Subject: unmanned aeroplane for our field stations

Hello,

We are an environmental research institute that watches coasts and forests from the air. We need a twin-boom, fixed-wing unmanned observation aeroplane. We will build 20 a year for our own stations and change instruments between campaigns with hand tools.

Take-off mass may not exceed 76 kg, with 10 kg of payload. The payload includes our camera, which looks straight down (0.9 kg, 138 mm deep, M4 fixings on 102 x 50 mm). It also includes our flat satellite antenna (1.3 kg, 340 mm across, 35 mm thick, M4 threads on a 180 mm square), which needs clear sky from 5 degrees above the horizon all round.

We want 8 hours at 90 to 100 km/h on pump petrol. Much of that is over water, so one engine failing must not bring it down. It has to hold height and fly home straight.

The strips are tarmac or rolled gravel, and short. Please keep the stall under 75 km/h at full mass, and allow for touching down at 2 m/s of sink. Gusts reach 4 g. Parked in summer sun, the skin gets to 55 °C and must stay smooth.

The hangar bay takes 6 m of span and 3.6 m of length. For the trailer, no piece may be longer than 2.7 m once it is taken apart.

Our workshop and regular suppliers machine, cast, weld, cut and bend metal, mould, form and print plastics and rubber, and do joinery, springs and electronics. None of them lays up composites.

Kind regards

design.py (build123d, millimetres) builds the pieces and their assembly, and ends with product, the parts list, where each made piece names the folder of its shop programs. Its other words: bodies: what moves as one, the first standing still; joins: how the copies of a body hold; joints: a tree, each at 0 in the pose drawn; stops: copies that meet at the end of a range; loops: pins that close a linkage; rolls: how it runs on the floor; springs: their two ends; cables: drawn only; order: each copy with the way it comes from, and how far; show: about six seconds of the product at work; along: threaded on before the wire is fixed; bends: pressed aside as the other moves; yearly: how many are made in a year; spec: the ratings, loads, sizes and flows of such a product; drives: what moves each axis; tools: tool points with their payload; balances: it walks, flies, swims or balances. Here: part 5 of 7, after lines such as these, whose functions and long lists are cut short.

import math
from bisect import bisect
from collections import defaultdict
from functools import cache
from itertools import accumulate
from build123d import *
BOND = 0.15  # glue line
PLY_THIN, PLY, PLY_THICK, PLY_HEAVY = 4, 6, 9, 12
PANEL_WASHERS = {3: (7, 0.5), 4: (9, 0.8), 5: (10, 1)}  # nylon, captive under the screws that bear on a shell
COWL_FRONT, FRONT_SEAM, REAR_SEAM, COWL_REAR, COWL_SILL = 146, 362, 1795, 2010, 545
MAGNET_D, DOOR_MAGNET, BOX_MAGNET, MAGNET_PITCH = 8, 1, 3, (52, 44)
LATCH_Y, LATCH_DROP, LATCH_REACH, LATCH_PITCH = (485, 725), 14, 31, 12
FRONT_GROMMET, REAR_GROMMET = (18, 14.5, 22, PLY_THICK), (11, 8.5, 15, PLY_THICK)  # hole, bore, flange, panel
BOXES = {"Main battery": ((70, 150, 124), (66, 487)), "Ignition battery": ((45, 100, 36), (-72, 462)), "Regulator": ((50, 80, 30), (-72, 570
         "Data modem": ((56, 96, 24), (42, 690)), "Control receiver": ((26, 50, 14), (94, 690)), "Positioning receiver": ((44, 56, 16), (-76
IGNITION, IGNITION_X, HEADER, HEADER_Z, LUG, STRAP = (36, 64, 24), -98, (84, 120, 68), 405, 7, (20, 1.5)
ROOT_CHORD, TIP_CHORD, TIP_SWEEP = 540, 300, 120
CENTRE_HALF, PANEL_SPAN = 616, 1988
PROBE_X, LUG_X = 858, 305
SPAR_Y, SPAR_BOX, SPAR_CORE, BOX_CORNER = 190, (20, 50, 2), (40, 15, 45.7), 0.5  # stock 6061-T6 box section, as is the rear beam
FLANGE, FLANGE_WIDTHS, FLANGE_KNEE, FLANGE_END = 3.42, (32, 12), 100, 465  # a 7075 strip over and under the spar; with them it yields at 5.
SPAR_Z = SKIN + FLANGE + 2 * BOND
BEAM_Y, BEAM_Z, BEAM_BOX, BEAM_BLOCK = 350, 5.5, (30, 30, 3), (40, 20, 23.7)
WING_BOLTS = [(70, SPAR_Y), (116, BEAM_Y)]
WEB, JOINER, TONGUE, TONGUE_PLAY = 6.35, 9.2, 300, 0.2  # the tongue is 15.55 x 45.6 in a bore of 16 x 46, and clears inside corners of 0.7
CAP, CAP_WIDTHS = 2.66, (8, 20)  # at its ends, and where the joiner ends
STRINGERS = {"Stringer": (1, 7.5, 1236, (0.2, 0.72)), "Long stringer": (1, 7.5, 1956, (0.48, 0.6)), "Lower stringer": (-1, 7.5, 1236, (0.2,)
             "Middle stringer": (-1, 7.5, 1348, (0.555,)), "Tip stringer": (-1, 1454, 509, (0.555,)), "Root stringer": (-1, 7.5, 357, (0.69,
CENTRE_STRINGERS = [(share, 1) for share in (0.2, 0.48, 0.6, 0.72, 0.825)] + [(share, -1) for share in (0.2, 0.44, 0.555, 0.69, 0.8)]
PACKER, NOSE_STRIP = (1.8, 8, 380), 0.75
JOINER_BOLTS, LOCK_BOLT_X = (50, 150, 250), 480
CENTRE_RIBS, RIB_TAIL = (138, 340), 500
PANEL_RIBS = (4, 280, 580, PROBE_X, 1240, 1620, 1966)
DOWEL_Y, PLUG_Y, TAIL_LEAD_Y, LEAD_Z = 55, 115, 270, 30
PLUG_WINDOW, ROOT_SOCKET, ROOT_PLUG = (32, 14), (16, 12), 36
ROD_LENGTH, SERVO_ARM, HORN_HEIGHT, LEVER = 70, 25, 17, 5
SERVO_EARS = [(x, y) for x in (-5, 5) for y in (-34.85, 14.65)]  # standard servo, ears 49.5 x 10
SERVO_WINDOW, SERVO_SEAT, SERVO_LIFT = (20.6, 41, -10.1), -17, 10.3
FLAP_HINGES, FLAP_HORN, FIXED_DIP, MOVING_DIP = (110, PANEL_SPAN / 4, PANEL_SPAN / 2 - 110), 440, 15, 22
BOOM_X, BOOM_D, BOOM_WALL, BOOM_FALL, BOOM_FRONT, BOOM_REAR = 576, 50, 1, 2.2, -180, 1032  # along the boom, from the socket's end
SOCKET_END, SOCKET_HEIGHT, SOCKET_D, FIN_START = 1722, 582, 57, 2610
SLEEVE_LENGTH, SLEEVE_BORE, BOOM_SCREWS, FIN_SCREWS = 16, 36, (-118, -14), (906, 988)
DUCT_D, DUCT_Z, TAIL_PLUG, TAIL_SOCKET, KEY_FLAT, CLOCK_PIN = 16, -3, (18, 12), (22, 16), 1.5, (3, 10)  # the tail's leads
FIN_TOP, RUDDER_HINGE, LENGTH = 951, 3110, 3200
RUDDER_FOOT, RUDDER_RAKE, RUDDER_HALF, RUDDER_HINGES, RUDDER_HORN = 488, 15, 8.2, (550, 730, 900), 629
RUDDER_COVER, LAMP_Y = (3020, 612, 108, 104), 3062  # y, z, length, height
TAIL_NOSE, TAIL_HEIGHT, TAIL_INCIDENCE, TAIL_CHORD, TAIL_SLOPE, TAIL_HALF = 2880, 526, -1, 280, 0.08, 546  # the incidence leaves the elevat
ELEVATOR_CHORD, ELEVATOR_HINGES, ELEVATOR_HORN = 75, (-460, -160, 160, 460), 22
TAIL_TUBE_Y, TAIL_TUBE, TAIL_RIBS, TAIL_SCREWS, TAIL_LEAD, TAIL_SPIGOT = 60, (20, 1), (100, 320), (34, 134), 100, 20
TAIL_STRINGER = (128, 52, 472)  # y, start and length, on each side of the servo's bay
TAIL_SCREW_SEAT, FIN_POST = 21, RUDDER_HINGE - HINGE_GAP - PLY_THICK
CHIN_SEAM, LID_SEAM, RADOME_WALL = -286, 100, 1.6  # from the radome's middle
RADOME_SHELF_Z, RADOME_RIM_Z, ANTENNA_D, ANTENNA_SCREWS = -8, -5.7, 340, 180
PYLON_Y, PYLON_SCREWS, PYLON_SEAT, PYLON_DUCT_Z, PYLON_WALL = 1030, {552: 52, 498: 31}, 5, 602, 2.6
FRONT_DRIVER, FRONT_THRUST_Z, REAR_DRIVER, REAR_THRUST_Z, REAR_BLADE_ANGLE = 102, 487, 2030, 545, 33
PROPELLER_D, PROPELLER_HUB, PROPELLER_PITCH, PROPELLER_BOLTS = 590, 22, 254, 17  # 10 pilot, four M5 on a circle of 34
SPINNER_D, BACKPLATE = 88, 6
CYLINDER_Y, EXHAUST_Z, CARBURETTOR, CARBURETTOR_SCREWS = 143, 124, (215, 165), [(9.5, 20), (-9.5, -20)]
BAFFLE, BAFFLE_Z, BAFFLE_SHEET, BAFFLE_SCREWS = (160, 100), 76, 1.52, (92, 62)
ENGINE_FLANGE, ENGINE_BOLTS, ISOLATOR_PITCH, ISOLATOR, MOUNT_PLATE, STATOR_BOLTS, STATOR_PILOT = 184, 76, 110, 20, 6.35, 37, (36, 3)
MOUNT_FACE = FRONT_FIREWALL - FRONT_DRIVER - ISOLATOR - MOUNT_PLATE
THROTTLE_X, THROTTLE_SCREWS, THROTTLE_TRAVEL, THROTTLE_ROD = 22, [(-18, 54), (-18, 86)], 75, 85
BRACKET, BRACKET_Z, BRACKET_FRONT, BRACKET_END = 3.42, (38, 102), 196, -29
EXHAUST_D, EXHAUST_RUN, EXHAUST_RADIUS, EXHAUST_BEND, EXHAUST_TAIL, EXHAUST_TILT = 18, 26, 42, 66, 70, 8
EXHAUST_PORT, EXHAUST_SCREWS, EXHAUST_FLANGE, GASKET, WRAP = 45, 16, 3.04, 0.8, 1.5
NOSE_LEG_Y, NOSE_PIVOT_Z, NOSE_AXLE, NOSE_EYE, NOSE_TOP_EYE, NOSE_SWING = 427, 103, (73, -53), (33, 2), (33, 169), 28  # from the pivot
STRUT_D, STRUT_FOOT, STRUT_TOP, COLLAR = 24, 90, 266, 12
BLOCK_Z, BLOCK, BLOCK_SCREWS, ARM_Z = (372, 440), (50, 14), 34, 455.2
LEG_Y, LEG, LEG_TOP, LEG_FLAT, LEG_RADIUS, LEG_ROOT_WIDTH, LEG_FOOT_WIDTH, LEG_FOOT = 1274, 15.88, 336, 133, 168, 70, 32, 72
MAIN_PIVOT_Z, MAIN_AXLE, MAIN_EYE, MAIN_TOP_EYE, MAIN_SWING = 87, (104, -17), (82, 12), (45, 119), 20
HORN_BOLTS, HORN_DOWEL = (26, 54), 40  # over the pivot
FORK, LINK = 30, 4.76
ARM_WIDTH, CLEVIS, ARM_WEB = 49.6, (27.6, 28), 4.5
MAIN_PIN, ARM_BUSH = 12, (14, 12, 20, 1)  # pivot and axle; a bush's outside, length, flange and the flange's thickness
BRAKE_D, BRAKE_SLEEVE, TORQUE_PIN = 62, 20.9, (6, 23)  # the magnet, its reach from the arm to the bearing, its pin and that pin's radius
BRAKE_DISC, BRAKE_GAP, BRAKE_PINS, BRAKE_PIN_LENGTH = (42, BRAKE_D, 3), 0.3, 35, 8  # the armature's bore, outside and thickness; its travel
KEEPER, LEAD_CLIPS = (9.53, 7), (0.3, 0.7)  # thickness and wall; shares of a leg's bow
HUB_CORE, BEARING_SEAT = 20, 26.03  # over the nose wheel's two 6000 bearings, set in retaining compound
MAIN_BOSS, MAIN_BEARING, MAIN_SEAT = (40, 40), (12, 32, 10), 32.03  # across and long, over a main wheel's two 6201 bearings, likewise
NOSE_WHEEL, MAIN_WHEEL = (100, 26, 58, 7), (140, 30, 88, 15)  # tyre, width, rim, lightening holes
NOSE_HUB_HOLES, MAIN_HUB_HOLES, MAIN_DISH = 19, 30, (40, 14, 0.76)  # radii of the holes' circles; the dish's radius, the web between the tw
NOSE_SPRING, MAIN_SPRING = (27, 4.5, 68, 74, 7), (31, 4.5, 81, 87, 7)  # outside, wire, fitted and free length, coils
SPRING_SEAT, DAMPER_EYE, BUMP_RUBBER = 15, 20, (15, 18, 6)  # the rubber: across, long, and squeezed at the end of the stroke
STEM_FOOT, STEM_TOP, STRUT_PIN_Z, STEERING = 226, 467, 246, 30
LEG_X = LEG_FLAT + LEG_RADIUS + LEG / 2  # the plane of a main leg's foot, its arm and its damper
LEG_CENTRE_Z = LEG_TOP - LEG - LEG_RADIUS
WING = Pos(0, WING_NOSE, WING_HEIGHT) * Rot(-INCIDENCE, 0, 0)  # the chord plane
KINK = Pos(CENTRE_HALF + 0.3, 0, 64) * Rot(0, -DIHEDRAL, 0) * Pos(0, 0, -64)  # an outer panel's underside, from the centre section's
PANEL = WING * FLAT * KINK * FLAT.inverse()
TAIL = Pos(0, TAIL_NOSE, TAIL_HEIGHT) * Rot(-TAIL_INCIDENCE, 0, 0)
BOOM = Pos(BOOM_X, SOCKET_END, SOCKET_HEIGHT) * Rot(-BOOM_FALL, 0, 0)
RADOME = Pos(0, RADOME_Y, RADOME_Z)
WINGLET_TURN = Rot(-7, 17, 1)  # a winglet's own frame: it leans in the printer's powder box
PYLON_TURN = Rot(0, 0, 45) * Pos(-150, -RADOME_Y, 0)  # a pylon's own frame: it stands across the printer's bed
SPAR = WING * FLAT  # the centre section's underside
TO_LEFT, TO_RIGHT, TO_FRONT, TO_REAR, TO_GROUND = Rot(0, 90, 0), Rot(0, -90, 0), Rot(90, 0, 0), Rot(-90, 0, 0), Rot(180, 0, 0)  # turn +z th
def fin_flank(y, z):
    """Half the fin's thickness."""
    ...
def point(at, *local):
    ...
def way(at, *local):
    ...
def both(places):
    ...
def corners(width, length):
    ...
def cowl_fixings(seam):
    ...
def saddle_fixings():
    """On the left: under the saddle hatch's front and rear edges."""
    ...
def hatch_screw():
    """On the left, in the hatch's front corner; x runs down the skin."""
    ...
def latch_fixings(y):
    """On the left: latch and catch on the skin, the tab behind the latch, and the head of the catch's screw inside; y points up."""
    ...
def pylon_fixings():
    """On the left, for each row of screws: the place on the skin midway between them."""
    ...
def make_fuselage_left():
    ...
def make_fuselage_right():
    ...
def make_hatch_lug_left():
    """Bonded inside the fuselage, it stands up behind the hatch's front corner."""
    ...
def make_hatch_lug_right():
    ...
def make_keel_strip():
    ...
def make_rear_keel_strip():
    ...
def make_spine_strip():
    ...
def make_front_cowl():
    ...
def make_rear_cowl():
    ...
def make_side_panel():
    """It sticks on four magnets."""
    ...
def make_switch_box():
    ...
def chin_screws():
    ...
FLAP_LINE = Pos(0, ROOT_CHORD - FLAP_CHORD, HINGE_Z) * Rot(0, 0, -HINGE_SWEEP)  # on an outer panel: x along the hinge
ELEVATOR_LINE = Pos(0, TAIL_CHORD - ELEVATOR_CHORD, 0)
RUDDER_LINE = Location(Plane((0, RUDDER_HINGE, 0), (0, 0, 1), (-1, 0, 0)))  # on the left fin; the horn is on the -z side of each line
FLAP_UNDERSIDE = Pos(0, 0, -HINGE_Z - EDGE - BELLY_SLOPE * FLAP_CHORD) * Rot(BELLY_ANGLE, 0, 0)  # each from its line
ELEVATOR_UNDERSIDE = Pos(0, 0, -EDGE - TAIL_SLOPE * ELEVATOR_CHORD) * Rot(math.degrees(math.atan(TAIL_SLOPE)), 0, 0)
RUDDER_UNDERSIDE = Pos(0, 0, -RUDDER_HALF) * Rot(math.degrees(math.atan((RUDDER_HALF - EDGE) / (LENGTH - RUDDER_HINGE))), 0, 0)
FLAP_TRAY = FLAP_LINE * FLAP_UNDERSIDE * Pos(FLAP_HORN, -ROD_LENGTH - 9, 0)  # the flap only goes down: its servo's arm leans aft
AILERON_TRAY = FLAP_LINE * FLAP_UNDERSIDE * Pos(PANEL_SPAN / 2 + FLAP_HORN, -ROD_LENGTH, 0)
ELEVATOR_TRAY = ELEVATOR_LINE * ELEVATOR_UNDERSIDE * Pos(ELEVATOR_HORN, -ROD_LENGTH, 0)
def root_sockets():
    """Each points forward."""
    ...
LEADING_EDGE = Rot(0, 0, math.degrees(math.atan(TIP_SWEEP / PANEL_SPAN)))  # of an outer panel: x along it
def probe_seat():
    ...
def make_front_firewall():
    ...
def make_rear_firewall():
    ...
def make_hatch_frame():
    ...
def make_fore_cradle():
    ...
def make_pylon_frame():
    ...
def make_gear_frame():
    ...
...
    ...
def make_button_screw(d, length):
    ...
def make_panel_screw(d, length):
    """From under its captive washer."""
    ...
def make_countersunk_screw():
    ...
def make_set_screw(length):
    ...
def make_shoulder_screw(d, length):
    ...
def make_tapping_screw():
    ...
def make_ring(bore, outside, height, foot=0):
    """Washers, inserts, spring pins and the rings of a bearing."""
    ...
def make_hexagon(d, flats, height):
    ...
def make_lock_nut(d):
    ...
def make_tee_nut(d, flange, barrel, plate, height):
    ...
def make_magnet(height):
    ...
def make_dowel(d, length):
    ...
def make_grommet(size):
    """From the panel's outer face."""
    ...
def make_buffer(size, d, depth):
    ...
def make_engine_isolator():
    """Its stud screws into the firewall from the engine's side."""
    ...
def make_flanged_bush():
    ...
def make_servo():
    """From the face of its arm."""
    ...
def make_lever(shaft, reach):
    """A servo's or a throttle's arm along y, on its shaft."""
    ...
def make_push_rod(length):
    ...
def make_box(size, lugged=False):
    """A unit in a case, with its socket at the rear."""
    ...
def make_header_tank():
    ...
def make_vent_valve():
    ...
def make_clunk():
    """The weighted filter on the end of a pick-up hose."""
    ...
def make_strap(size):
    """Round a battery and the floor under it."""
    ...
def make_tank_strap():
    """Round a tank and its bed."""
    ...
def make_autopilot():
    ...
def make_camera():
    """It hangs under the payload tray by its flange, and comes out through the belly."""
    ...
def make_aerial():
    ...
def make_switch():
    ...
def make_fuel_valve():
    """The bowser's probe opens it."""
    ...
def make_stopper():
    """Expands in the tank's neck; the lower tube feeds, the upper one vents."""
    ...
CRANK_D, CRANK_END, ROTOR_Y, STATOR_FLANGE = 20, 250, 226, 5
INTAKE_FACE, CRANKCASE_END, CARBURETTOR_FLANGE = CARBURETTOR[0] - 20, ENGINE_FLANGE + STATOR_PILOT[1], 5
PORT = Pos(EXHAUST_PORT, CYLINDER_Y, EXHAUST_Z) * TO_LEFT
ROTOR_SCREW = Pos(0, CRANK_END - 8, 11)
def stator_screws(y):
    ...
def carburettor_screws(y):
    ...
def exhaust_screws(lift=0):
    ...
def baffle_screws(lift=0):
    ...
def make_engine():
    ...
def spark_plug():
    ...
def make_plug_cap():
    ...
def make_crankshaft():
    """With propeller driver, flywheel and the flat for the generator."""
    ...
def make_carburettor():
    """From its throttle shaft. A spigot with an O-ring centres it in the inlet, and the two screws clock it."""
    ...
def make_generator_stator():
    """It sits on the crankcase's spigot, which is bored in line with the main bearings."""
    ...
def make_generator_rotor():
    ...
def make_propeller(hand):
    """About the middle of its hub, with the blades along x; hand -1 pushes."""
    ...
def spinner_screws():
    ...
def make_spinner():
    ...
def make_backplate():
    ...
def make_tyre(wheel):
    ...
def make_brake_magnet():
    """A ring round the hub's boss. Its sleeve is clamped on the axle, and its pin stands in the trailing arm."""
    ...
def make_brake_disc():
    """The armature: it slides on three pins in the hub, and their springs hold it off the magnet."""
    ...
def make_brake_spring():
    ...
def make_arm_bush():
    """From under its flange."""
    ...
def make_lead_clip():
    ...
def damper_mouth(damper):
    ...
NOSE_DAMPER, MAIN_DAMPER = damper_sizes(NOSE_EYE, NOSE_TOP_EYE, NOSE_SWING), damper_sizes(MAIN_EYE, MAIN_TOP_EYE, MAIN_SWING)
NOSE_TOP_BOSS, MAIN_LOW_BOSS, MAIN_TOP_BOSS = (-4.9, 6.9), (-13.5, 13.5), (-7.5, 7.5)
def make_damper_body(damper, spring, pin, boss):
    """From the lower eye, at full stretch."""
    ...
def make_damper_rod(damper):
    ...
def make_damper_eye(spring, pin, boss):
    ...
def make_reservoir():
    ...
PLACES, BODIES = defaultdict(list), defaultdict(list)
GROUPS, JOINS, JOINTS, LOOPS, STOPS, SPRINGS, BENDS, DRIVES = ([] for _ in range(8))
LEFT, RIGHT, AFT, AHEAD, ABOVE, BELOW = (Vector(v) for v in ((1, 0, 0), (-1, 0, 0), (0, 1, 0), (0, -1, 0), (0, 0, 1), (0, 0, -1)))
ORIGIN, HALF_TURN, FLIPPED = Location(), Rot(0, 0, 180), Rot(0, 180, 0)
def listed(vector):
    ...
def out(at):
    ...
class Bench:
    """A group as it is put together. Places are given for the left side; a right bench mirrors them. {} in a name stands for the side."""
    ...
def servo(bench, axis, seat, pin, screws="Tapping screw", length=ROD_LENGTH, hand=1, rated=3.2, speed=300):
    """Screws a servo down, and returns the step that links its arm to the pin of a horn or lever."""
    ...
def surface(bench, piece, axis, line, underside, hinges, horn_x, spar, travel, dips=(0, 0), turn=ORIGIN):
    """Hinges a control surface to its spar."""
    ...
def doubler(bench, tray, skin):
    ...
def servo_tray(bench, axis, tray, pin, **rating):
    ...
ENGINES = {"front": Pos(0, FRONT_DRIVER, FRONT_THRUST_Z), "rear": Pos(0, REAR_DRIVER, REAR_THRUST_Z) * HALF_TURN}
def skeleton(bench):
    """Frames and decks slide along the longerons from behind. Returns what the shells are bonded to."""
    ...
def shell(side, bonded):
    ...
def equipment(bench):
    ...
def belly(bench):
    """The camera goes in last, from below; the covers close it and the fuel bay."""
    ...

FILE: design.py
def wheel(bench, kind, axis, link, at):
    """at: the wheel's middle, z along its axle."""
    part = bench.group(axis, axis)
    centre = part.put(kind + " hub", at)
    floor, spacer = (MAIN_SPACER[2] / 2, "Axle spacer") if kind == "Main" else (BEARING_SPACER / 2, "Bearing spacer")
    for side in (at, at * TO_GROUND):
        seat = side * Pos(0, 0, floor)
        part.step([part.copy(kind + " bearing inner ring", seat, link), part.copy(kind + " bearing outer ring", seat, glue=centre)], out(side), 20)
        if side is at:
            part.put(spacer, at, -out(at), 40, body=link)
    part.put(kind + " tyre", at, travel=40, glue=centre)
    bench.joint(axis, link, at * TO_RIGHT)
    return part


def armature(part, brake, at):
    """at: the hub's web, z toward the magnet."""
    disc = part.put("Brake disc", at, body=brake)
    pins = [at * Pos(x, y, 0) for x, y in brake_pins()]
    springs = part.screw("Brake spring", [pin * Pos(0, 0, BRAKE_DISC[2]) for pin in pins])
    part.screw("Brake pin", pins)
    part.joint(brake, part.body, at * Pos(0, 0, BRAKE_DISC[2] / 2) * TO_RIGHT, (0, BRAKE_GAP), "slide")
    for spring, pin in zip(springs, pins):
        SPRINGS.append({"copy": spring, "from": [part.body.format(part.side), part.at(point(pin, 0, 0, BRAKE_PIN_LENGTH))], "to": [brake.format(part.side), part.at(point(pin, 0, 0, BRAKE_DISC[2]))]})
    return disc


def damper(bench, kind, link, on, pivot, eye_at, top_at, sizes, spring, swing):
    """A coil-over damper between the eye of a trailing link and the leg above; its own ends stop the link."""
    lean = math.degrees(math.atan2(eye_at[0] - top_at[0], top_at[1] - eye_at[1]))
    at, barrel, rod = pivot * Pos(0, *eye_at) * Rot(lean, 0, 0), link + " damper", link + " damper rod"
    part = bench.group(barrel, barrel)
    unit = [part.copy(kind + " damper", at, turn=HALF_TURN), part.copy(kind + " damper rod", at, rod)]
    part.step(unit, ABOVE, 0)
    coil_copy = part.put(kind + " spring", at * Pos(0, 0, SPRING_SEAT), -out(at), spring[2], body=on)
    rubber = part.put("Bump rubber", at * Pos(0, 0, DAMPER_EYE), -out(at), BUMP_RUBBER[1] + 12, body=rod)
    BENDS.append([rubber, unit[0]])
    part.put(kind + " damper eye", at, -out(at), 15, body=rod, turn=HALF_TURN)
    if kind == "Nose":
        part.put("Damper reservoir", at, way(at, 0, 1, 0), 10)
    bench.joint(barrel, on, at * Pos(0, 0, sizes[0]))
    bench.joint(rod, barrel, at * Pos(0, 0, damper_mouth(sizes)) * TO_RIGHT, kind="slide")
    bench.loop(rod, link, at)
    name = link.format(bench.side)
    STOPS.extend({"joint": name, "at": end, "between": unit} for end in (0, swing))
    SPRINGS.append({"copy": coil_copy, "from": [barrel.format(bench.side), bench.at(point(at, 0, 0, SPRING_SEAT + spring[2]))], "to": [rod.format(bench.side), bench.at(point(at, 0, 0, SPRING_SEAT))]})
    return part


def lock_nut(bench, d, at, **more):
    bench.screw(f"Washer M{d}", [at], **more)
    bench.screw(f"Lock nut M{d}", [at * Pos(0, 0, {5: 1, 6: 1.6, 10: 2}[d])], **more)


def nose_gear(bench):
    steering, link, foot = "nose steering", "nose suspension", Pos(0, NOSE_LEG_Y, 0)
    pivot, leg = foot * Pos(0, 0, NOSE_PIVOT_Z), Bench("nose leg", body=steering)
    bench.joint(steering, "airframe", foot * Pos(0, 0, BLOCK_Z[0]) * TO_RIGHT, (-STEERING, STEERING))
    bench.joint(link, steering, pivot, (0, NOSE_SWING))
    stem = leg.put("Nose stem", foot)
    pinned = [leg.put("Damper collar", foot * Pos(0, 0, STRUT_TOP), BELOW, 60)]
    pinned.insert(0, leg.put("Nose strut", foot, BELOW, 50))
    leg.put("Pivot bush", pivot * TO_LEFT, press=pinned[0])
    for at, piece in zip(STEM_PINS, pinned):
        leg.put("Spring pin", foot * at * Pos(0, 0, -12), press=[stem, piece])
    leg.take(damper(leg, "Nose", link, steering, pivot, NOSE_EYE, NOSE_TOP_EYE, NOSE_DAMPER, NOSE_SPRING, NOSE_SWING), LEFT, 30)
    leg.screw("Shoulder screw 6x20", [pivot * Pos(-13, *NOSE_TOP_EYE) * TO_LEFT], 35)
    lock_nut(leg, 5, pivot * Pos(-13, *NOSE_TOP_EYE) * TO_RIGHT)
    fork, pins = Bench("nose fork", body=link), [pivot * Pos(0, *spot) for spot in ((0, 0), NOSE_EYE, NOSE_AXLE)]
    fork.put("Fork plate", pivot * Pos(-(FORK + LINK) / 2, 0, 0))
    fork.screw("Link pin", [at * TO_LEFT for at in pins])
    fork.screw("Button screw M6x16", [at * Pos(-FORK / 2 - LINK, 0, 0) * TO_RIGHT for at in pins])
    fork.put("Nose wheel spacer", pins[2] * Pos(-(FORK + HUB_CORE) / 4, 0, 0) * TO_LEFT)
    fork.take(wheel(fork, "Nose", "nose wheel", link, pins[2] * TO_LEFT), LEFT, 40)
    fork.put("Nose wheel spacer", pins[2] * Pos((FORK + HUB_CORE) / 4, 0, 0) * TO_LEFT)
    leg.take(fork, RIGHT, 40)
    leg.put("Fork plate", pivot * Pos((FORK + LINK) / 2, 0, 0), LEFT, body=link)
    leg.screw("Button screw M6x16", [at * Pos(FORK / 2 + LINK, 0, 0) * TO_LEFT for at in pins], body=link)
    bench.take(leg, BELOW, 130)
    arm = bench.put("Steering arm", foot * Pos(0, 0, ARM_Z), travel=220, body=steering)
    bench.put("Spring pin", foot * STEM_PINS[2] * Pos(0, 0, -12), AFT, 26, body=steering, press=[stem, arm])
    servo(bench, steering, STEERING_SERVO, point(foot, -SERVO_ARM, 0, STEM_TOP), speed=200)(bench)


def leg_edge(share):
    """On the rear edge of the left leg's bow; x runs down it."""
    radius, taper = LEG_RADIUS + LEG / 2, (LEG_ROOT_WIDTH - LEG_FOOT_WIDTH) / 2
    lean = math.degrees(math.atan(taper / (radius * math.pi / 2)))
    return Pos(LEG_FLAT, LEG_Y, LEG_CENTRE_Z) * Rot(0, 90 * share, 0) * Pos(0, LEG_ROOT_WIDTH / 2 - taper * share + BOND, radius) * Rot(0, 0, -lean)


def main_leg(leg, bow):
    """What hangs on one foot of the bow. Arm, damper and foot lie in one plane, and every pin in it is held at both ends."""
    link, brake, face, stack = "{} suspension", "{} brake", ARM_WIDTH / 2, LEG / 2 + LINK
    pivot = Pos(LEG_X, LEG_Y, MAIN_PIVOT_Z)
    leg.joint(link, "airframe", pivot, (0, MAIN_SWING))
    horns = [leg.put("Damper horn", pivot * Pos(side * (LEG + LINK) / 2, 0, 0), LEFT * side, 10) for side in (-1, 1)]
    leg.put("Horn dowel", pivot * Pos(-12, 0, HORN_DOWEL) * TO_LEFT, press=[bow, *horns])
    for z in HORN_BOLTS:
        leg.screw("Button screw M6x35", [pivot * Pos(stack, 0, z) * TO_LEFT], 40)
        lock_nut(leg, 6, pivot * Pos(-stack, 0, z) * TO_RIGHT)
    fork = leg.group("{} trailing arm", link)
    arm = fork.put("Trailing arm", pivot * Location(Plane.YZ.offset(-face)), turn=Pos(0, 0, ARM_WIDTH) * FLIPPED)
    for side, facing in ((1, TO_LEFT), (-1, TO_RIGHT)):
        seat = pivot * Pos(side * CLEVIS[0] / 2, 0, 0) * facing
        fork.steps.append({"put": [fork.copy("Arm bush", seat, press=arm)], "path": [fork.at(-out(seat) * (ARM_BUSH[1] + 1)), [0, 0, -30]]})
    leg.take(fork, BELOW, 40)
    leg.screw("Shoulder screw 12x50", [pivot * Pos(-25, 0, 0) * TO_LEFT], 70)
    lock_nut(leg, 10, pivot * Pos(-25, 0, 0) * TO_RIGHT)
    leg.screw("Pivot set screw", [pivot * Pos(0, 0, -MAIN_PIN / 2 - 8) * TO_GROUND], 12)
    leg.take(damper(leg, "Main", link, "airframe", pivot, MAIN_EYE, MAIN_TOP_EYE, MAIN_DAMPER, MAIN_SPRING, MAIN_SWING), (AFT + ABOVE / 2).normalized(), 60)
    leg.screw("Shoulder screw 8x50", [pivot * Pos(face - 50, *MAIN_EYE) * TO_LEFT], 65, body=link)
    lock_nut(leg, 6, pivot * Pos(face - 50, *MAIN_EYE) * TO_RIGHT, body=link)
    leg.screw("Shoulder screw 8x25", [pivot * Pos(stack - 25, *MAIN_TOP_EYE) * TO_LEFT], 40)
    lock_nut(leg, 6, pivot * Pos(-stack, *MAIN_TOP_EYE) * TO_RIGHT)
    axle = pivot * Pos(0, *MAIN_AXLE) * Rot(-ARM_FALL, 0, 0) * TO_LEFT
    magnet = leg.put("Brake magnet", axle * Pos(0, 0, face), travel=40, body=link)
    middle = axle * Pos(0, 0, face + BRAKE_SLEEVE + MAIN_BOSS[1] / 2)
    braked, hub = wheel(leg, "Main", "{} wheel", link, middle), f"Main hub-{len(PLACES['Main hub'])}"
    disc = armature(braked, brake, middle * Pos(0, 0, -MAIN_DISH[1] / 2) * FLIPPED)
    STOPS.extend({"joint": brake.format(leg.side), "at": end, "between": [disc, other]} for end, other in ((0, hub), (BRAKE_GAP, magnet)))
    leg.take(braked, LEFT, 40)
    leg.put("Main axle", middle * Pos(0, 0, MAIN_BOSS[1] / 2 - AXLE_SHOULDER), travel=AXLE_SHOULDER + 20, body=link)
    lock_nut(leg, 10, axle * Pos(0, 0, -face) * TO_GROUND, body=link)
    for share in LEAD_CLIPS:
        leg.put("Lead clip", leg_edge(share), AFT, 10, glue=bow)


def main_gear(bench):
    gear = Bench("main gear")
    bow = gear.put("Main leg", Pos(0, LEG_Y, 0))
    for side in ("left", "right"):
        leg = Bench("", side)
        leg.steps = gear.steps
        main_leg(leg, bow)
    gear.put("Gear beam", Pos(0, LEG_Y, LEG_TOP))
    for at in both([Pos(KEEPER_X, LEG_Y, LEG_TOP)]):
        gear.put("Leg keeper", at, BELOW)
        gear.screw("Button screw M5x16", [at * screw for screw in keeper_screws(0, KEEPER[1] + 0.1)])
    bench.take(gear, BELOW, 40)
    bench.screw("Cap screw M6x40", [Pos(x, LEG_Y + y, LEG_TOP - LEG) * TO_GROUND for x, y in leg_bolts()], 45)


def power_unit(bench, end):
    at, shaft, throttle = ENGINES[end], end + " propeller", end + " throttle"
    unit, nose, rear = Bench(end + " power unit"), way(at, 0, -1, 0), at * Pos(0, MOUNT_FACE + MOUNT_PLATE, 0)
    crank = at * Rot(0, REAR_BLADE_ANGLE * (end == "rear"), 0)
    lever = at * THROTTLE_SERVO * Pos(0, THROTTLE_ROD, 0) * Rot(0, 0, 90 - THROTTLE_TRAVEL / 2)
    motor = [unit.copy("Engine", at), unit.copy("Crankshaft", crank, shaft)]
    unit.step(motor, nose, 0)
    if end == "front":  # one generator, and in the nose a battery that outlasts it by two hours: both keep the weight ahead of the main wheels
        unit.step([unit.copy("Generator stator", at), unit.copy("Generator rotor", crank, shaft)], -nose, 70)
        unit.screw("Cap screw M4x12", [at * screw for screw in stator_screws(ENGINE_FLANGE + STATOR_FLANGE)])
        unit.screw("Set screw", [crank * ROTOR_SCREW], 10, body=shaft)
    unit.put("Plug cap", at * spark_plug(), snap=motor[0])
    unit.step([unit.copy("Carburettor", at * Pos(0, *CARBURETTOR)), unit.copy("Throttle lever", lever, throttle)], -nose, 15)
    unit.screw("Cap screw M4x12", [at * screw for screw in carburettor_screws(INTAKE_FACE + CARBURETTOR_FLANGE)])
    unit.put("Cylinder baffle", at * Pos(0, CYLINDER_Y, BAFFLE_Z), nose, BAFFLE[1] + 10)
    unit.screw("Button screw M4x8", [at * screw for screw in baffle_screws(BAFFLE_SHEET)], 10)
    mount, posts = Bench(end + " engine mount"), [Pos(x, 0, z) for x, z in corners(ENGINE_BOLTS, ENGINE_BOLTS)]
    mount.put("Mount plate", at * Pos(0, MOUNT_FACE, 0))
    mount.put("Throttle bracket", at, nose)
    mount.screw("Button screw M4x10", [at * Pos(x, MOUNT_FACE - BRACKET, z) * TO_FRONT for x, z in THROTTLE_SCREWS])
    link = servo(mount, throttle, at * THROTTLE_SERVO, point(lever, 0, SERVO_ARM, 0), "Button screw M3x6", THROTTLE_ROD, -1, speed=150)
    mount.screw("Engine standoff", [at * post * Pos(0, MOUNT_FACE, 0) * TO_FRONT for post in posts])
    mount.screw("Cap screw M5x16", [rear * post * TO_REAR for post in posts])
    unit.take(mount, -nose, 90)
    unit.screw("Cap screw M5x20", [at * post * Pos(0, ENGINE_FLANGE - 8, 0) * TO_FRONT for post in posts], 25)
    unit.joint(throttle, "airframe", lever * Pos(0, 0, -LEVER - 5) * TO_RIGHT, (0, THROTTLE_TRAVEL))
    link(unit)
    bench.take(unit, nose, 120)
    bench.screw("Button screw M6x12", [at * Pos(x, MOUNT_FACE, z) * TO_FRONT for x, z in corners(ISOLATOR_PITCH, ISOLATOR_PITCH)], 15)
    bench.put(end.capitalize() + " cowl", ORIGIN, nose, 280)
    bench.screw("Panel screw M4x8", both([screw for _, screw in cowl_fixings(FRONT_SEAM if end == "front" else REAR_SEAM)]))
    header, seat = Bench(end + " exhaust"), at * Pos(EXHAUST_PORT + GASKET, CYLINDER_Y, EXHAUST_Z) * Rot(EXHAUST_TILT if end == "front" else 180 - EXHAUST_TILT, 0, 0)
    pipe = header.put("Exhaust pipe", seat)
    header.put("Exhaust flange", at * PORT * Pos(0, 0, GASKET), -out(at * PORT), 10, weld=pipe)
    header.steps.append({"put": [header.copy("Exhaust wrap", seat, tie=pipe)], "in_place": "wound"})
    bench.put("Exhaust gasket", at * PORT)
    bench.take(header, out(at * PORT), 30)
    bench.screw("Exhaust screw", [at * screw for screw in exhaust_screws(GASKET + EXHAUST_FLANGE)])
    seat = crank * Pos(0, -BACKPLATE * (end == "front"), 0)
    if end == "front":
        bench.put("Spinner backplate", at, nose, 40, body=shaft)
    bench.put("Tractor propeller" if end == "front" else "Pusher propeller", seat * Pos(0, -PROPELLER_HUB / 2, 0), nose, 40, body=shaft)
    seat *= Pos(0, -PROPELLER_HUB, 0) * TO_FRONT
    bench.put("Propeller washer", seat, body=shaft)
    bench.screw("Cap screw M5x45", [seat * Pos(x, y, LINK) for x, y in propeller_bolts()], 50, body=shaft)
    if end == "front":
        bench.put("Spinner", at, nose, 50, body=shaft)
        bench.screw("Countersunk screw", [at * screw for screw in spinner_screws()], 12, body=shaft)
    bench.joint(shaft, "airframe", at * Pos(0, CYLINDER_Y, 0) * Rot(0, 0, 90))
    DRIVES.append({"joint": shaft, "by": motor, "rated": 5, "peak": 5.5, "speed": 45000})


JOINT_Z, FLANGE_TOP = LEAD_Z + 0.1, SPAR_Z + SPAR_BOX[1] + BOND + FLANGE
FACING_OUT, FACING_IN = (Location(Plane((0, 0, 0), (0, side, 0), (side, 0, 0))) for side in (1, -1))


def centre_section():
    frame, wing, middle = Bench("centre frame"), Bench("centre section"), SPAR * Pos(0, SPAR_Y, SPAR_Z + SPAR_BOX[1] / 2)
    spar = frame.put("Centre spar", middle)
    for side in (1, -1):
        frame.put("Spar core", middle * Pos(side * WING_BOLTS[0][0], 0, 0), LEFT * side, CENTRE_HALF, glue=spar)
    flanges = {skin: frame.put("Spar flange", middle * Pos(0, 0, skin * ((SPAR_BOX[1] + FLANGE) / 2 + BOND)), out(SPAR) * skin, 10, glue=spar) for skin in (1, -1)}
    noses, ribs = ([frame.put(piece, WING * Pos(side * x, 0, 0), way(SPAR, 0, aft, 0), glue=spar) for x in CENTRE_RIBS for side in (1, -1)] for piece, aft in (("Centre nose rib", -1), ("Centre rib", 1)))
    ribs += [frame.put("Boom rib", WING * Pos(side * BOOM_RIB, 0, 0), LEFT * side, CENTRE_HALF + 10 - BOOM_RIB, glue=spar) for side in (1, -1)]
    beam, middle = Bench("rear beam"), SPAR * Pos(0, BEAM_Y, BEAM_Z + BEAM_BOX[1] / 2)
    tube = beam.put("Rear beam", middle, glue=ribs)
    for side in (1, -1):
        beam.put("Beam block", middle * Pos(side * WING_BOLTS[1][0], 0, 0), LEFT * side, CENTRE_HALF, glue=tube)
    frame.take(beam, LEFT, 2 * CENTRE_HALF)
    sockets = [frame.put(f"Boom socket {side}", at, source, 80, glue=[rib, tube]) for side, source, at, rib in zip(("left", "right"), (LEFT, RIGHT), both([BOOM]), ribs[-2:])]
    for socket, at in zip(sockets, both([BOOM * Pos(0, BOOM_FRONT - 0.2, DUCT_Z) * TO_REAR])):
        frame.put("Tail socket", at, travel=TAIL_SOCKET[1] - BOOM_FRONT + 10, glue=socket)
    ends = [frame.put("End rib", WING * Pos(side * END_RIB, 0, 0), LEFT * side, glue=[spar, socket]) for side, socket in zip((1, -1), sockets)]
    for end, at in zip(ends, both([SPAR * Pos(END_RIB - PLY / 2, PLUG_Y, JOINT_Z) * FACING_OUT])):
        frame.put("Wing socket", at, -out(at), 15, glue=end)
    tail = frame.put("Trailing strip", WING, way(WING, 0, 1, 0), 10, glue=ribs[:4])
    under_skin = {1: [*noses, tail], -1: [*noses, tail, flanges[-1]]}  # what each skin is bonded to besides the ribs
    for share, side in CENTRE_STRINGERS:
        seat, crossed = WING * stringer_seat(share, side, False), noses if share * ROOT_CHORD < SPAR_Y else ribs[:4]
        under_skin[side].append(frame.put("Centre stringer" if side > 0 else "Centre lower stringer", seat, -out(seat), 20, glue=crossed))
    for at in both([SPAR * Pos(FLANGE_END - PACKER[2] / 2, SPAR_Y, FLANGE_TOP + PACKER[0] / 2 + 0.05)]):
        under_skin[1].append(frame.put("Spar packer", at, travel=10, glue=flanges[1]))
    lower = wing.put("Centre lower skin", WING, glue=[*ribs, *ends, *sockets, *under_skin[-1]])
    nose = wing.put("Centre nose strip", WING, glue=lower)
    wing.screw("Spar pad", both([SPAR * Pos(*WING_BOLTS[1], BEAM_Z - 0.05)]), glue=lower)
    wing.take(frame, out(WING), 80)
    upper = wing.put("Centre upper skin", WING, travel=80, glue=[*ribs, *ends, *sockets, *under_skin[1], nose, lower])
    panel = Bench("socket bracket")
    bracket = panel.put("Socket bracket", WING, glue=upper)
    for at in root_sockets():
        panel.steps.append({"put": [panel.copy("Root socket", WING * at, glue=bracket)], "path": [listed(way(WING, 0, ROOT_SOCKET[1] + 2, 0)), listed(way(WING, 0, 0, 30))]})
    wing.take(panel, out(WING), 20)
    wing.put("Wing blister", WING * Pos(LUG_X, 0, 0), glue=upper)
    cover = Bench("wing fairing")
    fairing = cover.put("Wing fairing", ORIGIN, glue=upper)
    for tab in both([saddle_fixings()[1][0]]):
        cover.put("Fixing tab", tab, -out(tab), 10, glue=fairing)
    wing.take(cover, ABOVE, 60)
    return wing


def outer_panel(side):
    frame, panel, span = Bench("{} panel frame", side), Bench("{} panel", side), way(PANEL, 1, 0, 0)
    web = frame.put("Spar web", SPAR * Pos(0, WEB_Y, 0), turn=HALF_TURN)
    ribs, under_skin = [frame.put("Panel rib 1", PANEL * Pos(PANEL_RIBS[0], 0, 0), span, PANEL_SPAN, glue=web)], {}
    for skin, root, tip in zip((-1, 1), web_edges(0), web_edges(WEB_END)):
        at = SPAR * KINK * Pos(0, WEB_Y, root) * Rot(0, math.degrees(math.atan((root - tip) / WEB_END)), 0) * Pos(0, 0, skin * (CAP / 2 + BOND))
        under_skin[skin] = [frame.put("Spar cap", at, out(at) * skin, 20, turn=HALF_TURN, glue=web)]
    noses = []
    for number, x in enumerate(PANEL_RIBS[1:-1], 2):
        noses.append(frame.put(f"Nose rib {number}", PANEL * Pos(x, 0, 0), way(SPAR, 0, -1, 0), glue=web))
        ribs.append(frame.put(f"Panel rib {number}", PANEL * Pos(x, 0, 0), way(SPAR, 0, 1, 0), glue=web))
    ribs.append(frame.put("Panel rib 7", PANEL * Pos(PANEL_RIBS[-1], 0, 0), span, glue=web))
    for piece, (skin, start, length, shares) in STRINGERS.items():
        for share in shares:
            at = PANEL * stringer_seat(share, skin)
            crossed = [rib for rib, x in zip(noses if share * ROOT_CHORD < WEB_Y else ribs[1:], PANEL_RIBS[1:]) if start < x < start + length]
            under_skin[skin].append(frame.put(piece, at * Pos(start + length / 2, 0, 0), -out(at), 20, glue=crossed))
    frame.put("Joiner", SPAR * Pos(0, JOINER_Y, 0), -span, 300, turn=HALF_TURN)
    frame.screw("Cap screw M5x16", [SPAR * Pos(x, WEB_Y - WEB / 2, z) * TO_FRONT for x, z in joiner_bolts()])
    face = kinked(PANEL_RIBS[0] + PLY / 2, JOINT_Z - PLUG_WINDOW[1] / 2 - 3)[0]
    frame.put("Wing plug", SPAR * Pos(face, PLUG_Y, JOINT_Z) * FACING_IN, LEFT, 25, glue=ribs[0])
    frame.put("Dowel", SPAR * Pos(face - 25, DOWEL_Y, JOINT_Z) * TO_LEFT, RIGHT, 15, glue=ribs[0])
    line = PANEL * FLAP_LINE
    spar = frame.put("Hinge spar", line * Pos(PANEL_SPAN / 2, 0, 0), way(line, 0, 1, 0), 10, glue=ribs)
    lower = panel.put("Panel lower {}", PANEL, glue=[*ribs, *noses, spar, *under_skin[-1]])
    nose = panel.put("Nose strip {}", PANEL * LEADING_EDGE, glue=lower)
    for tray in (FLAP_TRAY, AILERON_TRAY):
        doubler(panel, PANEL * tray, lower)
    panel.take(frame, out(PANEL), 80)
    upper = panel.put("Panel upper {}", PANEL, travel=80, glue=[*ribs, *noses, spar, *under_skin[1], nose, lower])
    panel.put("Air data probe", PANEL * probe_seat(), glue=noses[PANEL_RIBS.index(PROBE_X) - 1])
    panel.put("Winglet {}", PANEL * Pos(PANEL_SPAN + BOND, TIP_SWEEP, 0) * WINGLET_TURN.inverse(), span, glue=[lower, upper])
    for axis, start, tray, travel, rating in (("{} flap", 0, FLAP_TRAY, (-30, 0), {"rated": 4, "speed": 30}), ("{} aileron", PANEL_SPAN / 2, AILERON_TRAY, (-15, 20), {"rated": 4, "speed": 200})):
        pin = surface(panel, "Flap {}", axis, line * Pos(start, 0, 0), FLAP_UNDERSIDE, FLAP_HINGES, FLAP_HORN, spar, travel, (FIXED_DIP, MOVING_DIP))
        servo_tray(panel, axis, PANEL * tray, pin, **rating)
    return panel


def tailplane():
    frame, plane, line = Bench("tailplane frame"), Bench("tailplane"), TAIL * ELEVATOR_LINE
    tube = frame.put("Tail tube", TAIL * Pos(0, TAIL_TUBE_Y, 0))
    ribs = [frame.put("Tail rib", TAIL * Pos(side * x, 0, 0), LEFT * side, TAIL_HALF - x + 10, glue=tube) for x in TAIL_RIBS for side in (1, -1)]
    spar = frame.put("Tail hinge spar", line, way(line, 0, 1, 0), glue=ribs)
    _, start, length = TAIL_STRINGER
    under_skin = {skin: [frame.put("Tail stringer", TAIL * Pos(side * (start + length / 2), 0, 0) * seat, -out(TAIL * seat), 15, glue=ribs[side < 0::2]) for side in (1, -1)]
                  for skin in (1, -1) for seat in [tail_stringer_seat(skin)]}
    lower = plane.put("Tailplane lower", TAIL, glue=[*ribs, spar, *under_skin[-1]])
    nose = plane.put("Tail nose strip", TAIL, glue=lower)
    doubler(plane, TAIL * ELEVATOR_TRAY, lower)
    plane.take(frame, out(TAIL), 40)
    upper = plane.put("Tailplane upper", TAIL, travel=40, glue=[*ribs, spar, *under_skin[1], nose, lower])
    for side in ("left", "right"):
        end, at = Bench("{} tail root", side), Pos(BOOM_X, 0, 0) * TAIL
        root = end.put("Tail root {}", at, glue=[lower, upper, tube])
        end.screw("Insert M4", [at * Pos(TAIL_HALF - BOOM_X + 0.2 - TAIL_SPIGOT, y, 0) * TO_RIGHT for y in TAIL_SCREWS], 12, press=root)  # melted in
        plane.take(end, LEFT if side == "left" else RIGHT, 30)
    pin = surface(plane, "Elevator", "elevator", line, ELEVATOR_UNDERSIDE, ELEVATOR_HINGES, ELEVATOR_HORN, spar, (-20, 30))
    servo_tray(plane, "elevator", TAIL * ELEVATOR_TRAY, pin, rated=3)
    return plane

def fin_and_boom(side):
    bench, at = Bench("{} fin", side), Pos(BOOM_X, 0, 0)
    inner = bench.put("Fin inner {}", at)
    socket, *lips = (bench.put(piece, at, LEFT, 60, glue=inner) for piece in ("Fin socket", "Fin nose lip", "Fin keel"))
    post = bench.put("Fin post", at * Pos(0, FIN_POST, 0), LEFT, glue=inner)
    ribs = [post, bench.put("Fin root rib", at * TAIL, LEFT, 60, turn=FLIPPED, glue=[inner, socket, post])]
    ribs += [bench.put(piece, at * Pos(0, 0, z), LEFT, glue=inner) for piece, z in (("Fin servo rib", FIN_SERVO_Z), ("Fin servo block", FIN_SERVO_Z), ("Fin tip rib", FIN_TOP))]
    for rib, (_, y) in zip(ribs[2:4], SERVO_EARS):
        bench.put("Servo nut plate", at * RUDDER_SERVO * Pos(0, y, SERVO_SEAT - PLY - 0.05), LEFT, glue=rib)
    line = at * RUDDER_LINE
    link = servo(bench, "{} rudder", at * RUDDER_SERVO, point(line * RUDDER_UNDERSIDE, RUDDER_HORN, 0, -HORN_HEIGHT), "Button screw M3x12")
    outer = bench.put("Fin outer {}", at, LEFT, 60, glue=[*ribs, socket, *lips, inner])
    bench.put("Heel shoe", at, BELOW, 15, glue=[inner, outer])
    bench.put("Lamp", at * Pos(0, LAMP_Y, FIN_TOP), glue=ribs[-1])
    surface(bench, "Rudder", "{} rudder", line, RUDDER_UNDERSIDE, RUDDER_HINGES, RUDDER_HORN, post, (-25, 25), turn=FLIPPED)
    link(bench)
    bench.put("Rudder cover {}", at, LEFT, glue=ribs[2:4])  # on a bead of silicone, which a blade cuts when the servo is changed
    boom, aft = bench.group("{} boom"), way(BOOM, 0, 1, 0)
    tube = boom.put("Boom", BOOM, glue=socket)
    for piece, stations, source in (("Boom sleeve", BOOM_SCREWS[::-1], -aft), ("Fin sleeve", FIN_SCREWS, aft)):
        for y in stations:
            boom.put(piece, BOOM * Pos(0, y, 0), source, 200, glue=tube)
    disc = boom.put("Boom bulkhead", BOOM * Pos(0, BULKHEAD_Y, 0), -aft, glue=tube)
    boom.put("Clock pin", BOOM * CLOCK_PIN_SEAT * Pos(0, 0, -CLOCK_PIN[1] - 0.1), travel=15, glue=disc)
    boom.put("Tail plug", BOOM * Pos(0, BOOM_FRONT, DUCT_Z) * TO_REAR, -aft, glue=disc)
    bench.take(boom, -aft, 160)
    for screw in boom_screws()[len(BOOM_SCREWS):]:
        seat, rim = BOOM * screw, PANEL_WASHERS[5][0] / 2
        bench.screw("Panel screw M5x12", [seat * Pos(0, 0, max(fin_flank(*tuple(point(seat, x, y, 0))[1:]) for x in (-rim, 0, rim) for y in (-rim, 0, rim)) + 0.03)])
    return bench


def radome_and_pylons(bench):
    pylons = []
    for side in ("left", "right"):
        part = Bench("", side)
        part.steps = bench.steps
        pylons.append(part.put("Pylon {}", PYLON_TURN.inverse(), LEFT, 80))
        part.screw("Panel screw M5x16", [at * Pos(0, a * PYLON_SCREWS[z], PYLON_SEAT) for z, at in pylon_fixings().items() for a in (-1, 1)])
    deck, bowl, cover = Bench("antenna shelf"), Bench("radome pan"), Bench("radome lid")
    seat = RADOME * Pos(0, 0, RADOME_SHELF_Z)
    shelf = deck.put("Radome shelf", seat)
    deck.put("Satellite antenna", seat)
    deck.screw("Button screw M4x10", [seat * Pos(x, y, -PLY_THIN) * TO_GROUND for x, y in corners(ANTENNA_SCREWS, ANTENNA_SCREWS)])
    pan = bowl.put("Radome pan", RADOME, glue=[shelf, *pylons])
    nuts = Bench("chin lip")
    lip = nuts.put("Chin lip", RADOME, glue=pan)
    nuts.screw("Insert M4", [RADOME * at * Pos(0, 0, -RADOME_WALL - 0.6) for at in chin_screws()], 12, press=lip)  # melted in
    bowl.take(nuts, ABOVE, 20)
    bowl.take(deck, ABOVE, 60)
    rim = bowl.put("Tail rim", RADOME * Pos(0, 0, RADOME_RIM_Z), glue=pan)
    bowl.put("Radome tail", RADOME, travel=80, glue=[pan, rim])
    bench.take(bowl, ABOVE, 80)
    lid = cover.put("Radome lid", RADOME)
    rim = cover.put("Chin rim", RADOME * Pos(0, 0, RADOME_RIM_Z), BELOW, glue=lid)
    cover.put("Radome chin", RADOME, BELOW, glue=[lid, rim])
    cover.put("Lid lip", RADOME, BELOW, glue=lid)
    bench.take(cover, AHEAD, 60)
    bench.screw("Panel screw M4x10", [RADOME * at * Pos(0, 0, 0.12) for at in chin_screws()])


def forward_hatch(bench):
    cover = Bench("hatch")
    cover.put("Hatch", ORIGIN)
    fixings = [both([latch_fixings(y)[k] for y in LATCH_Y]) for k in range(4)]
    cover.screw("Catch", fixings[1], 10)
    cover.screw("Panel screw M3x8", fixings[3], 12)
    bench.take(cover, ABOVE, 130)
    for at in fixings[0]:
        bench.put("Latch", at, travel=15)
        bench.screw("Panel screw M3x8", [at * Pos(0, side * LATCH_PITCH / 2, 1.5) for side in (-1, 1)], 12)
    bench.screw("Panel screw M4x10", both([hatch_screw()]))


def aircraft():
    bench, sides = Bench("aircraft"), (("left", LEFT), ("right", RIGHT))
    BODIES["airframe"] = []
    bonded = skeleton(bench)
    for side, source in sides:
        half, seams = shell(side, bonded)
        bench.take(half, source, 200)
        bonded = bonded + seams
    nose_gear(bench)
    main_gear(bench)
    equipment(bench)
    for end in ENGINES:
        power_unit(bench, end)
    bench.take(centre_section(), (ABOVE + AHEAD * 0.15).normalized(), 150)
    for piece, (x, y), top in zip(("Cap screw M8x70", "Cap screw M8x50"), WING_BOLTS, (FLANGE_TOP, BEAM_Z + BEAM_BOX[1])):
        bench.screw(piece, both([SPAR * Pos(x, y, top)]), 130)
    bench.screw("Root plug", [WING * at for at in root_sockets()], 40)
    tail = Bench("tail")
    tail.take(tailplane(), ABOVE, 0)
    for side, source in sides:
        tail.take(fin_and_boom(side), source, 40)
        end, at = Bench("", side), Pos(BOOM_X, 0, 0) * TAIL
        end.steps = tail.steps
        end.put("Tail blister {}", at, LEFT)
        end.screw("Cap screw M4x70", [at * Pos(TAIL_SCREW_SEAT, y, 0) * TO_LEFT for y in TAIL_SCREWS], 80)
    bench.take(tail, way(BOOM, 0, 1, 0), 200)
    bench.screw("Button screw M5x12", both([BOOM * at * Pos(0, 0, seat) for at, seat in zip(boom_screws(), (27.5, SOCKET_D / 2))]))
    for side, source in sides:
        bench.take(outer_panel(side), source, TONGUE + 10)
    bench.screw("Cap screw M5x16", both([SPAR * Pos(LOCK_BOLT_X, JOINER_Y, SPAR_Z) * TO_GROUND]))
    radome_and_pylons(bench)
    bench.steps.append({"put": [bench.copy("Saddle hatch", ORIGIN)], "path": [[0, 0, 70], [0, 600, 0]]})  # it lifts, and slides aft between the pylons
    bench.screw("Panel screw M4x8", both([screw for _, screw in saddle_fixings()]))
    forward_hatch(bench)
    belly(bench)
    return GROUPS + bench.steps


ORDER = aircraft()


def copies(name, piece):
    return [at * piece for at in PLACES[name]]


if __name__ == "__main__":
    assembly = Compound(children=[
        *copies("Front firewall", make_front_firewall()),  # Front firewall
        *copies("Tee nut M6x9", make_tee_nut(6, 19, 7.6, 1.3, PLY_THICK)),  # Tee nut M6x9
        *copies("Engine isolator", make_engine_isolator()),  # Engine isolator
        *copies("Washer M6", make_ring(6.4, 12, 1.6)),  # Washer M6
        *copies("Button screw M6x16", make_button_screw(6, 16)),  # Button screw M6x16
        *copies("Front grommet", make_grommet(FRONT_GROMMET)),  # Front grommet
        *copies("Ignition unit", make_box(IGNITION, True)),  # Ignition unit
        *copies("Tapping screw", make_tapping_screw()),  # Tapping screw
        *copies("Bearing block", make_bearing_block()),  # Bearing block
        *copies("Stem bush", make_flanged_bush()),  # Stem bush
        *copies("Washer M5", make_ring(5.3, 10, 1)),  # Washer M5
        *copies("Cap screw M5x20", make_cap_screw(5, 20)),  # Cap screw M5x20
        *copies("Longeron", make_longeron()),  # Longeron
        *copies("Nose floor", make_nose_floor()),  # Nose floor
        *copies("Rail", make_rail()),  # Rail
        *copies("Tee nut M4", make_tee_nut(4, 15, 5.5, 0.9, 6)),  # Tee nut M4
        *copies("Hatch frame", make_hatch_frame()),  # Hatch frame
        *copies("Tank pad", make_tank_pad()),  # Tank pad
        *copies("Fore cradle", make_fore_cradle()),  # Fore cradle
        *copies("Cradle liner", make_cradle_liner()),  # Cradle liner
        *copies("Tank bed", make_tank_bed()),  # Tank bed
        *copies("Tank mat", make_tank_mat()),  # Tank mat
        *copies("Tray ledge", make_tray_ledge()),  # Tray ledge
        *copies("Tank", make_tank()),  # Tank
        *copies("Clunk", make_clunk()),  # Clunk
        *copies("Tank stopper", make_stopper()),  # Tank stopper
        *copies("Tank strap", make_tank_strap()),  # Tank strap
        *copies("Autopilot tray", make_autopilot_tray()),  # Autopilot tray
        *copies("Instrument damper", make_buffer(15, 4, 5.6)),  # Instrument damper
        *copies("Button screw M4x8", make_button_screw(4, 8)),  # Button screw M4x8
        *copies("Autopilot", make_autopilot()),  # Autopilot
        *copies("Positioning receiver", make_box(BOXES["Positioning receiver"][0])),  # Positioning receiver
        *copies("Pylon frame", make_pylon_frame()),  # Pylon frame
        *copies("Payload shelf", make_payload_shelf()),  # Payload shelf
        *copies("Button screw M4x10", make_button_screw(4, 10)),  # Button screw M4x10
        *copies("Gear frame", make_gear_frame()),  # Gear frame
        *copies("Gear rail", make_gear_rail()),  # Gear rail
        *copies("Gear plate", make_gear_plate()),  # Gear plate
        *copies("Tee nut M6", make_tee_nut(6, 19, 7.6, 1.3, 12)),  # Tee nut M6
        *copies("Vent pipe", make_vent_pipe()),  # Vent pipe
        *copies("Bay frame", make_bay_frame()),  # Bay frame
        *copies("Header tank", make_header_tank()),  # Header tank
        *copies("Vent valve", make_vent_valve()),  # Vent valve
        *copies("Aft cradle", make_aft_cradle()),  # Aft cradle
        *copies("Wing saddle", make_wing_saddle()),  # Wing saddle
        *copies("Tee nut M8", make_tee_nut(8, 22, 10, 1.5, 11)),  # Tee nut M8
        *copies("Rear firewall", make_rear_firewall()),  # Rear firewall
        *copies("Rear grommet", make_grommet(REAR_GROMMET)),  # Rear grommet
        *copies("Keel strip", make_keel_strip()),  # Keel strip
        *copies("Spine strip", make_spine_strip()),  # Spine strip
        *copies("Fuselage left", make_fuselage_left()),  # Fuselage left
        *copies("Fixing tab", make_fixing_tab()),  # Fixing tab
        *copies("Hatch lug left", make_hatch_lug_left()),  # Hatch lug left
        *copies("Latch tab", make_latch_tab()),  # Latch tab
        *copies("Pylon backing", make_pylon_backing()),  # Pylon backing
        *copies("Switch box", make_switch_box()),  # Switch box
        *copies("Box magnet", make_magnet(BOX_MAGNET)),  # Box magnet
        *copies("Switch", make_switch()),  # Switch
        *copies("Switch nut", make_hexagon(6, 8, 1.6)),  # Switch nut
        *copies("Side panel", make_side_panel()),  # Side panel
        *copies("Door magnet", make_magnet(DOOR_MAGNET)),  # Door magnet
        *copies("Aerial", make_aerial()),  # Aerial
        *copies("Rear keel strip", make_rear_keel_strip()),  # Rear keel strip
        *copies("Fuselage right", make_fuselage_right()),  # Fuselage right
        *copies("Hatch lug right", make_hatch_lug_right()),  # Hatch lug right
        *copies("Fuel valve", make_fuel_valve()),  # Fuel valve
        *copies("Valve nut", make_hexagon(10, 13, 3)),  # Valve nut
        *copies("Nose stem", make_nose_stem()),  # Nose stem
        *copies("Damper collar", make_damper_collar()),  # Damper collar
        *copies("Nose strut", make_nose_strut()),  # Nose strut
        *copies("Pivot bush", make_pivot_bush()),  # Pivot bush
        *copies("Spring pin", make_ring(2.4, 4, 24)),  # Spring pin
        *copies("Nose damper", make_damper_body(NOSE_DAMPER, NOSE_SPRING, 6, NOSE_TOP_BOSS)),  # Nose damper
        *copies("Nose damper rod", make_damper_rod(NOSE_DAMPER)),  # Nose damper rod
        *copies("Nose spring", make_nose_spring()),  # Nose spring
        *copies("Bump rubber", make_ring(6, *BUMP_RUBBER[:2])),  # Bump rubber
        *copies("Nose damper eye", make_damper_eye(NOSE_SPRING, 10, (0.1 - FORK / 2, FORK / 2 - 0.1))),  # Nose damper eye
        *copies("Damper reservoir", make_reservoir()),  # Damper reservoir
        *copies("Shoulder screw 6x20", make_shoulder_screw(6, 20)),  # Shoulder screw 6x20
        *copies("Lock nut M5", make_lock_nut(5)),  # Lock nut M5
        *copies("Fork plate", make_fork_plate()),  # Fork plate
        *copies("Link pin", make_link_pin()),  # Link pin
        *copies("Nose wheel spacer", make_nose_wheel_spacer()),  # Nose wheel spacer
        *copies("Nose hub", make_nose_hub()),  # Nose hub
        *copies("Nose bearing inner ring", make_ring(10, 15.1, 8)),  # Nose bearing inner ring
        *copies("Nose bearing outer ring", make_ring(15.6, 26, 8)),  # Nose bearing outer ring
        *copies("Bearing spacer", make_bearing_spacer()),  # Bearing spacer
        *copies("Nose tyre", make_tyre(NOSE_WHEEL)),  # Nose tyre
        *copies("Steering arm", make_steering_arm()),  # Steering arm
        *copies("Servo", make_servo()),  # Servo
        *copies("Servo arm", make_lever(6, 14)),  # Servo arm
        *copies("Push rod", make_push_rod(ROD_LENGTH)),  # Push rod
        *copies("Rod pin", make_shoulder_screw(4, 6)),  # Rod pin
        *copies("Gear beam", make_gear_beam()),  # Gear beam
        *copies("Main leg", make_main_leg()),  # Main leg
        *copies("Damper horn", make_damper_horn()),  # Damper horn
        *copies("Arm bush", make_arm_bush()),  # Arm bush
        *copies("Horn dowel", make_dowel(8, 24)),  # Horn dowel
        *copies("Button screw M6x35", make_button_screw(6, 35)),  # Button screw M6x35
        *copies("Trailing arm", make_trailing_arm()),  # Trailing arm
        *copies("Shoulder screw 12x50", make_shoulder_screw(MAIN_PIN, 50)),  # Shoulder screw 12x50
        *copies("Washer M10", make_ring(10.5, 20, 2)),  # Washer M10
        *copies("Lock nut M10", make_lock_nut(10)),  # Lock nut M10
        *copies("Pivot set screw", make_set_screw(8)),  # Pivot set screw
        *copies("Axle spacer", make_axle_spacer()),  # Axle spacer
        *copies("Brake magnet", make_brake_magnet()),  # Brake magnet
        *copies("Main hub", make_main_hub()),  # Main hub
        *copies("Main bearing inner ring", make_ring(MAIN_BEARING[0], 18.4, MAIN_BEARING[2])),  # Main bearing inner ring
        *copies("Main bearing outer ring", make_ring(19, *MAIN_BEARING[1:])),  # Main bearing outer ring
        *copies("Main tyre", make_tyre(MAIN_WHEEL)),  # Main tyre
        *copies("Brake disc", make_brake_disc()),  # Brake disc
        *copies("Brake spring", make_brake_spring()),  # Brake spring
        *copies("Brake pin", make_shoulder_screw(4, BRAKE_PIN_LENGTH)),  # Brake pin
        *copies("Main axle", make_main_axle()),  # Main axle
        *copies("Main damper", make_damper_body(MAIN_DAMPER, MAIN_SPRING, 8, MAIN_TOP_BOSS)),  # Main damper
        *copies("Main damper rod", make_damper_rod(MAIN_DAMPER)),  # Main damper rod
        *copies("Main spring", make_main_spring()),  # Main spring
        *copies("Main damper eye", make_damper_eye(MAIN_SPRING, 8, MAIN_LOW_BOSS)),  # Main damper eye
        *copies("Shoulder screw 8x50", make_shoulder_screw(8, 50)),  # Shoulder screw 8x50
        *copies("Shoulder screw 8x25", make_shoulder_screw(8, 25)),  # Shoulder screw 8x25
        *copies("Lock nut M6", make_lock_nut(6)),  # Lock nut M6
        *copies("Lead clip", make_lead_clip()),  # Lead clip
        *copies("Cap screw M6x40", make_cap_screw(6, 40)),  # Cap screw M6x40
        *copies("Leg keeper", make_leg_keeper()),  # Leg keeper
        *copies("Main battery", make_box(BOXES["Main battery"][0])),  # Main battery
        *copies("Main battery strap", make_strap(BOXES["Main battery"][0])),  # Main battery strap
        *copies("Ignition battery", make_box(BOXES["Ignition battery"][0])),  # Ignition battery
        *copies("Ignition battery strap", make_strap(BOXES["Ignition battery"][0])),  # Ignition battery strap
        *copies("Regulator", make_box(BOXES["Regulator"][0], True)),  # Regulator
        *copies("Equipment tray", make_equipment_tray()),  # Equipment tray
        *copies("Board standoff", make_hexagon(3, 5.5, 10)),  # Board standoff
        *copies("Button screw M3x8", make_button_screw(3, 8)),  # Button screw M3x8
        *copies("Distribution board", make_distribution_board()),  # Distribution board
        *copies("Button screw M3x6", make_button_screw(3, 6)),  # Button screw M3x6
        *copies("Data modem", make_box(BOXES["Data modem"][0])),  # Data modem
        *copies("Control receiver", make_box(BOXES["Control receiver"][0])),  # Control receiver
        *copies("Button screw M4x12", make_button_screw(4, 12)),  # Button screw M4x12
        *copies("Payload tray", make_payload_tray()),  # Payload tray
        *copies("Camera", make_camera()),  # Camera
        *copies("Mount plate", make_mount_plate()),  # Mount plate
        *copies("Generator stator", make_generator_stator()),  # Generator stator
        *copies("Generator rotor", make_generator_rotor()),  # Generator rotor
        *copies("Cap screw M4x12", make_cap_screw(4, 12)),  # Cap screw M4x12
        *copies("Throttle bracket", make_throttle_bracket()),  # Throttle bracket
        *copies("Engine standoff", make_engine_standoff()),  # Engine standoff
        *copies("Cap screw M5x16", make_cap_screw(5, 16)),  # Cap screw M5x16
        *copies("Engine", make_engine()),  # Engine
        *copies("Crankshaft", make_crankshaft()),  # Crankshaft
        *copies("Set screw", make_set_screw(6)),  # Set screw
        *copies("Plug cap", make_plug_cap()),  # Plug cap
        *copies("Carburettor", make_carburettor()),  # Carburettor
        *copies("Cylinder baffle", make_cylinder_baffle()),  # Cylinder baffle
        *copies("Throttle lever", make_lever(5, 24)),  # Throttle lever
        *copies("Throttle rod", make_push_rod(THROTTLE_ROD)),  # Throttle rod
        *copies("Button screw M6x12", make_button_screw(6, 12)),  # Button screw M6x12
        *copies("Front cowl", make_front_cowl()),  # Front cowl
        *copies("Panel screw M4x8", make_panel_screw(4, 8)),  # Panel screw M4x8
        *copies("Exhaust pipe", make_exhaust_pipe()),  # Exhaust pipe
        *copies("Exhaust flange", make_exhaust_flange()),  # Exhaust flange
        *copies("Exhaust wrap", make_exhaust_wrap()),  # Exhaust wrap
        *copies("Exhaust gasket", make_exhaust_gasket()),  # Exhaust gasket
        *copies("Exhaust screw", make_cap_screw(4, 12)),  # Exhaust screw
        *copies("Spinner backplate", make_backplate()),  # Spinner backplate
        *copies("Tractor propeller", make_propeller(1)),  # Tractor propeller
        *copies("Propeller washer", make_propeller_washer()),  # Propeller washer
        *copies("Cap screw M5x45", make_cap_screw(5, 45)),  # Cap screw M5x45
        *copies("Spinner", make_spinner()),  # Spinner
        *copies("Countersunk screw", make_countersunk_screw()),  # Countersunk screw
        *copies("Rear cowl", make_rear_cowl()),  # Rear cowl
        *copies("Pusher propeller", make_propeller(-1)),  # Pusher propeller
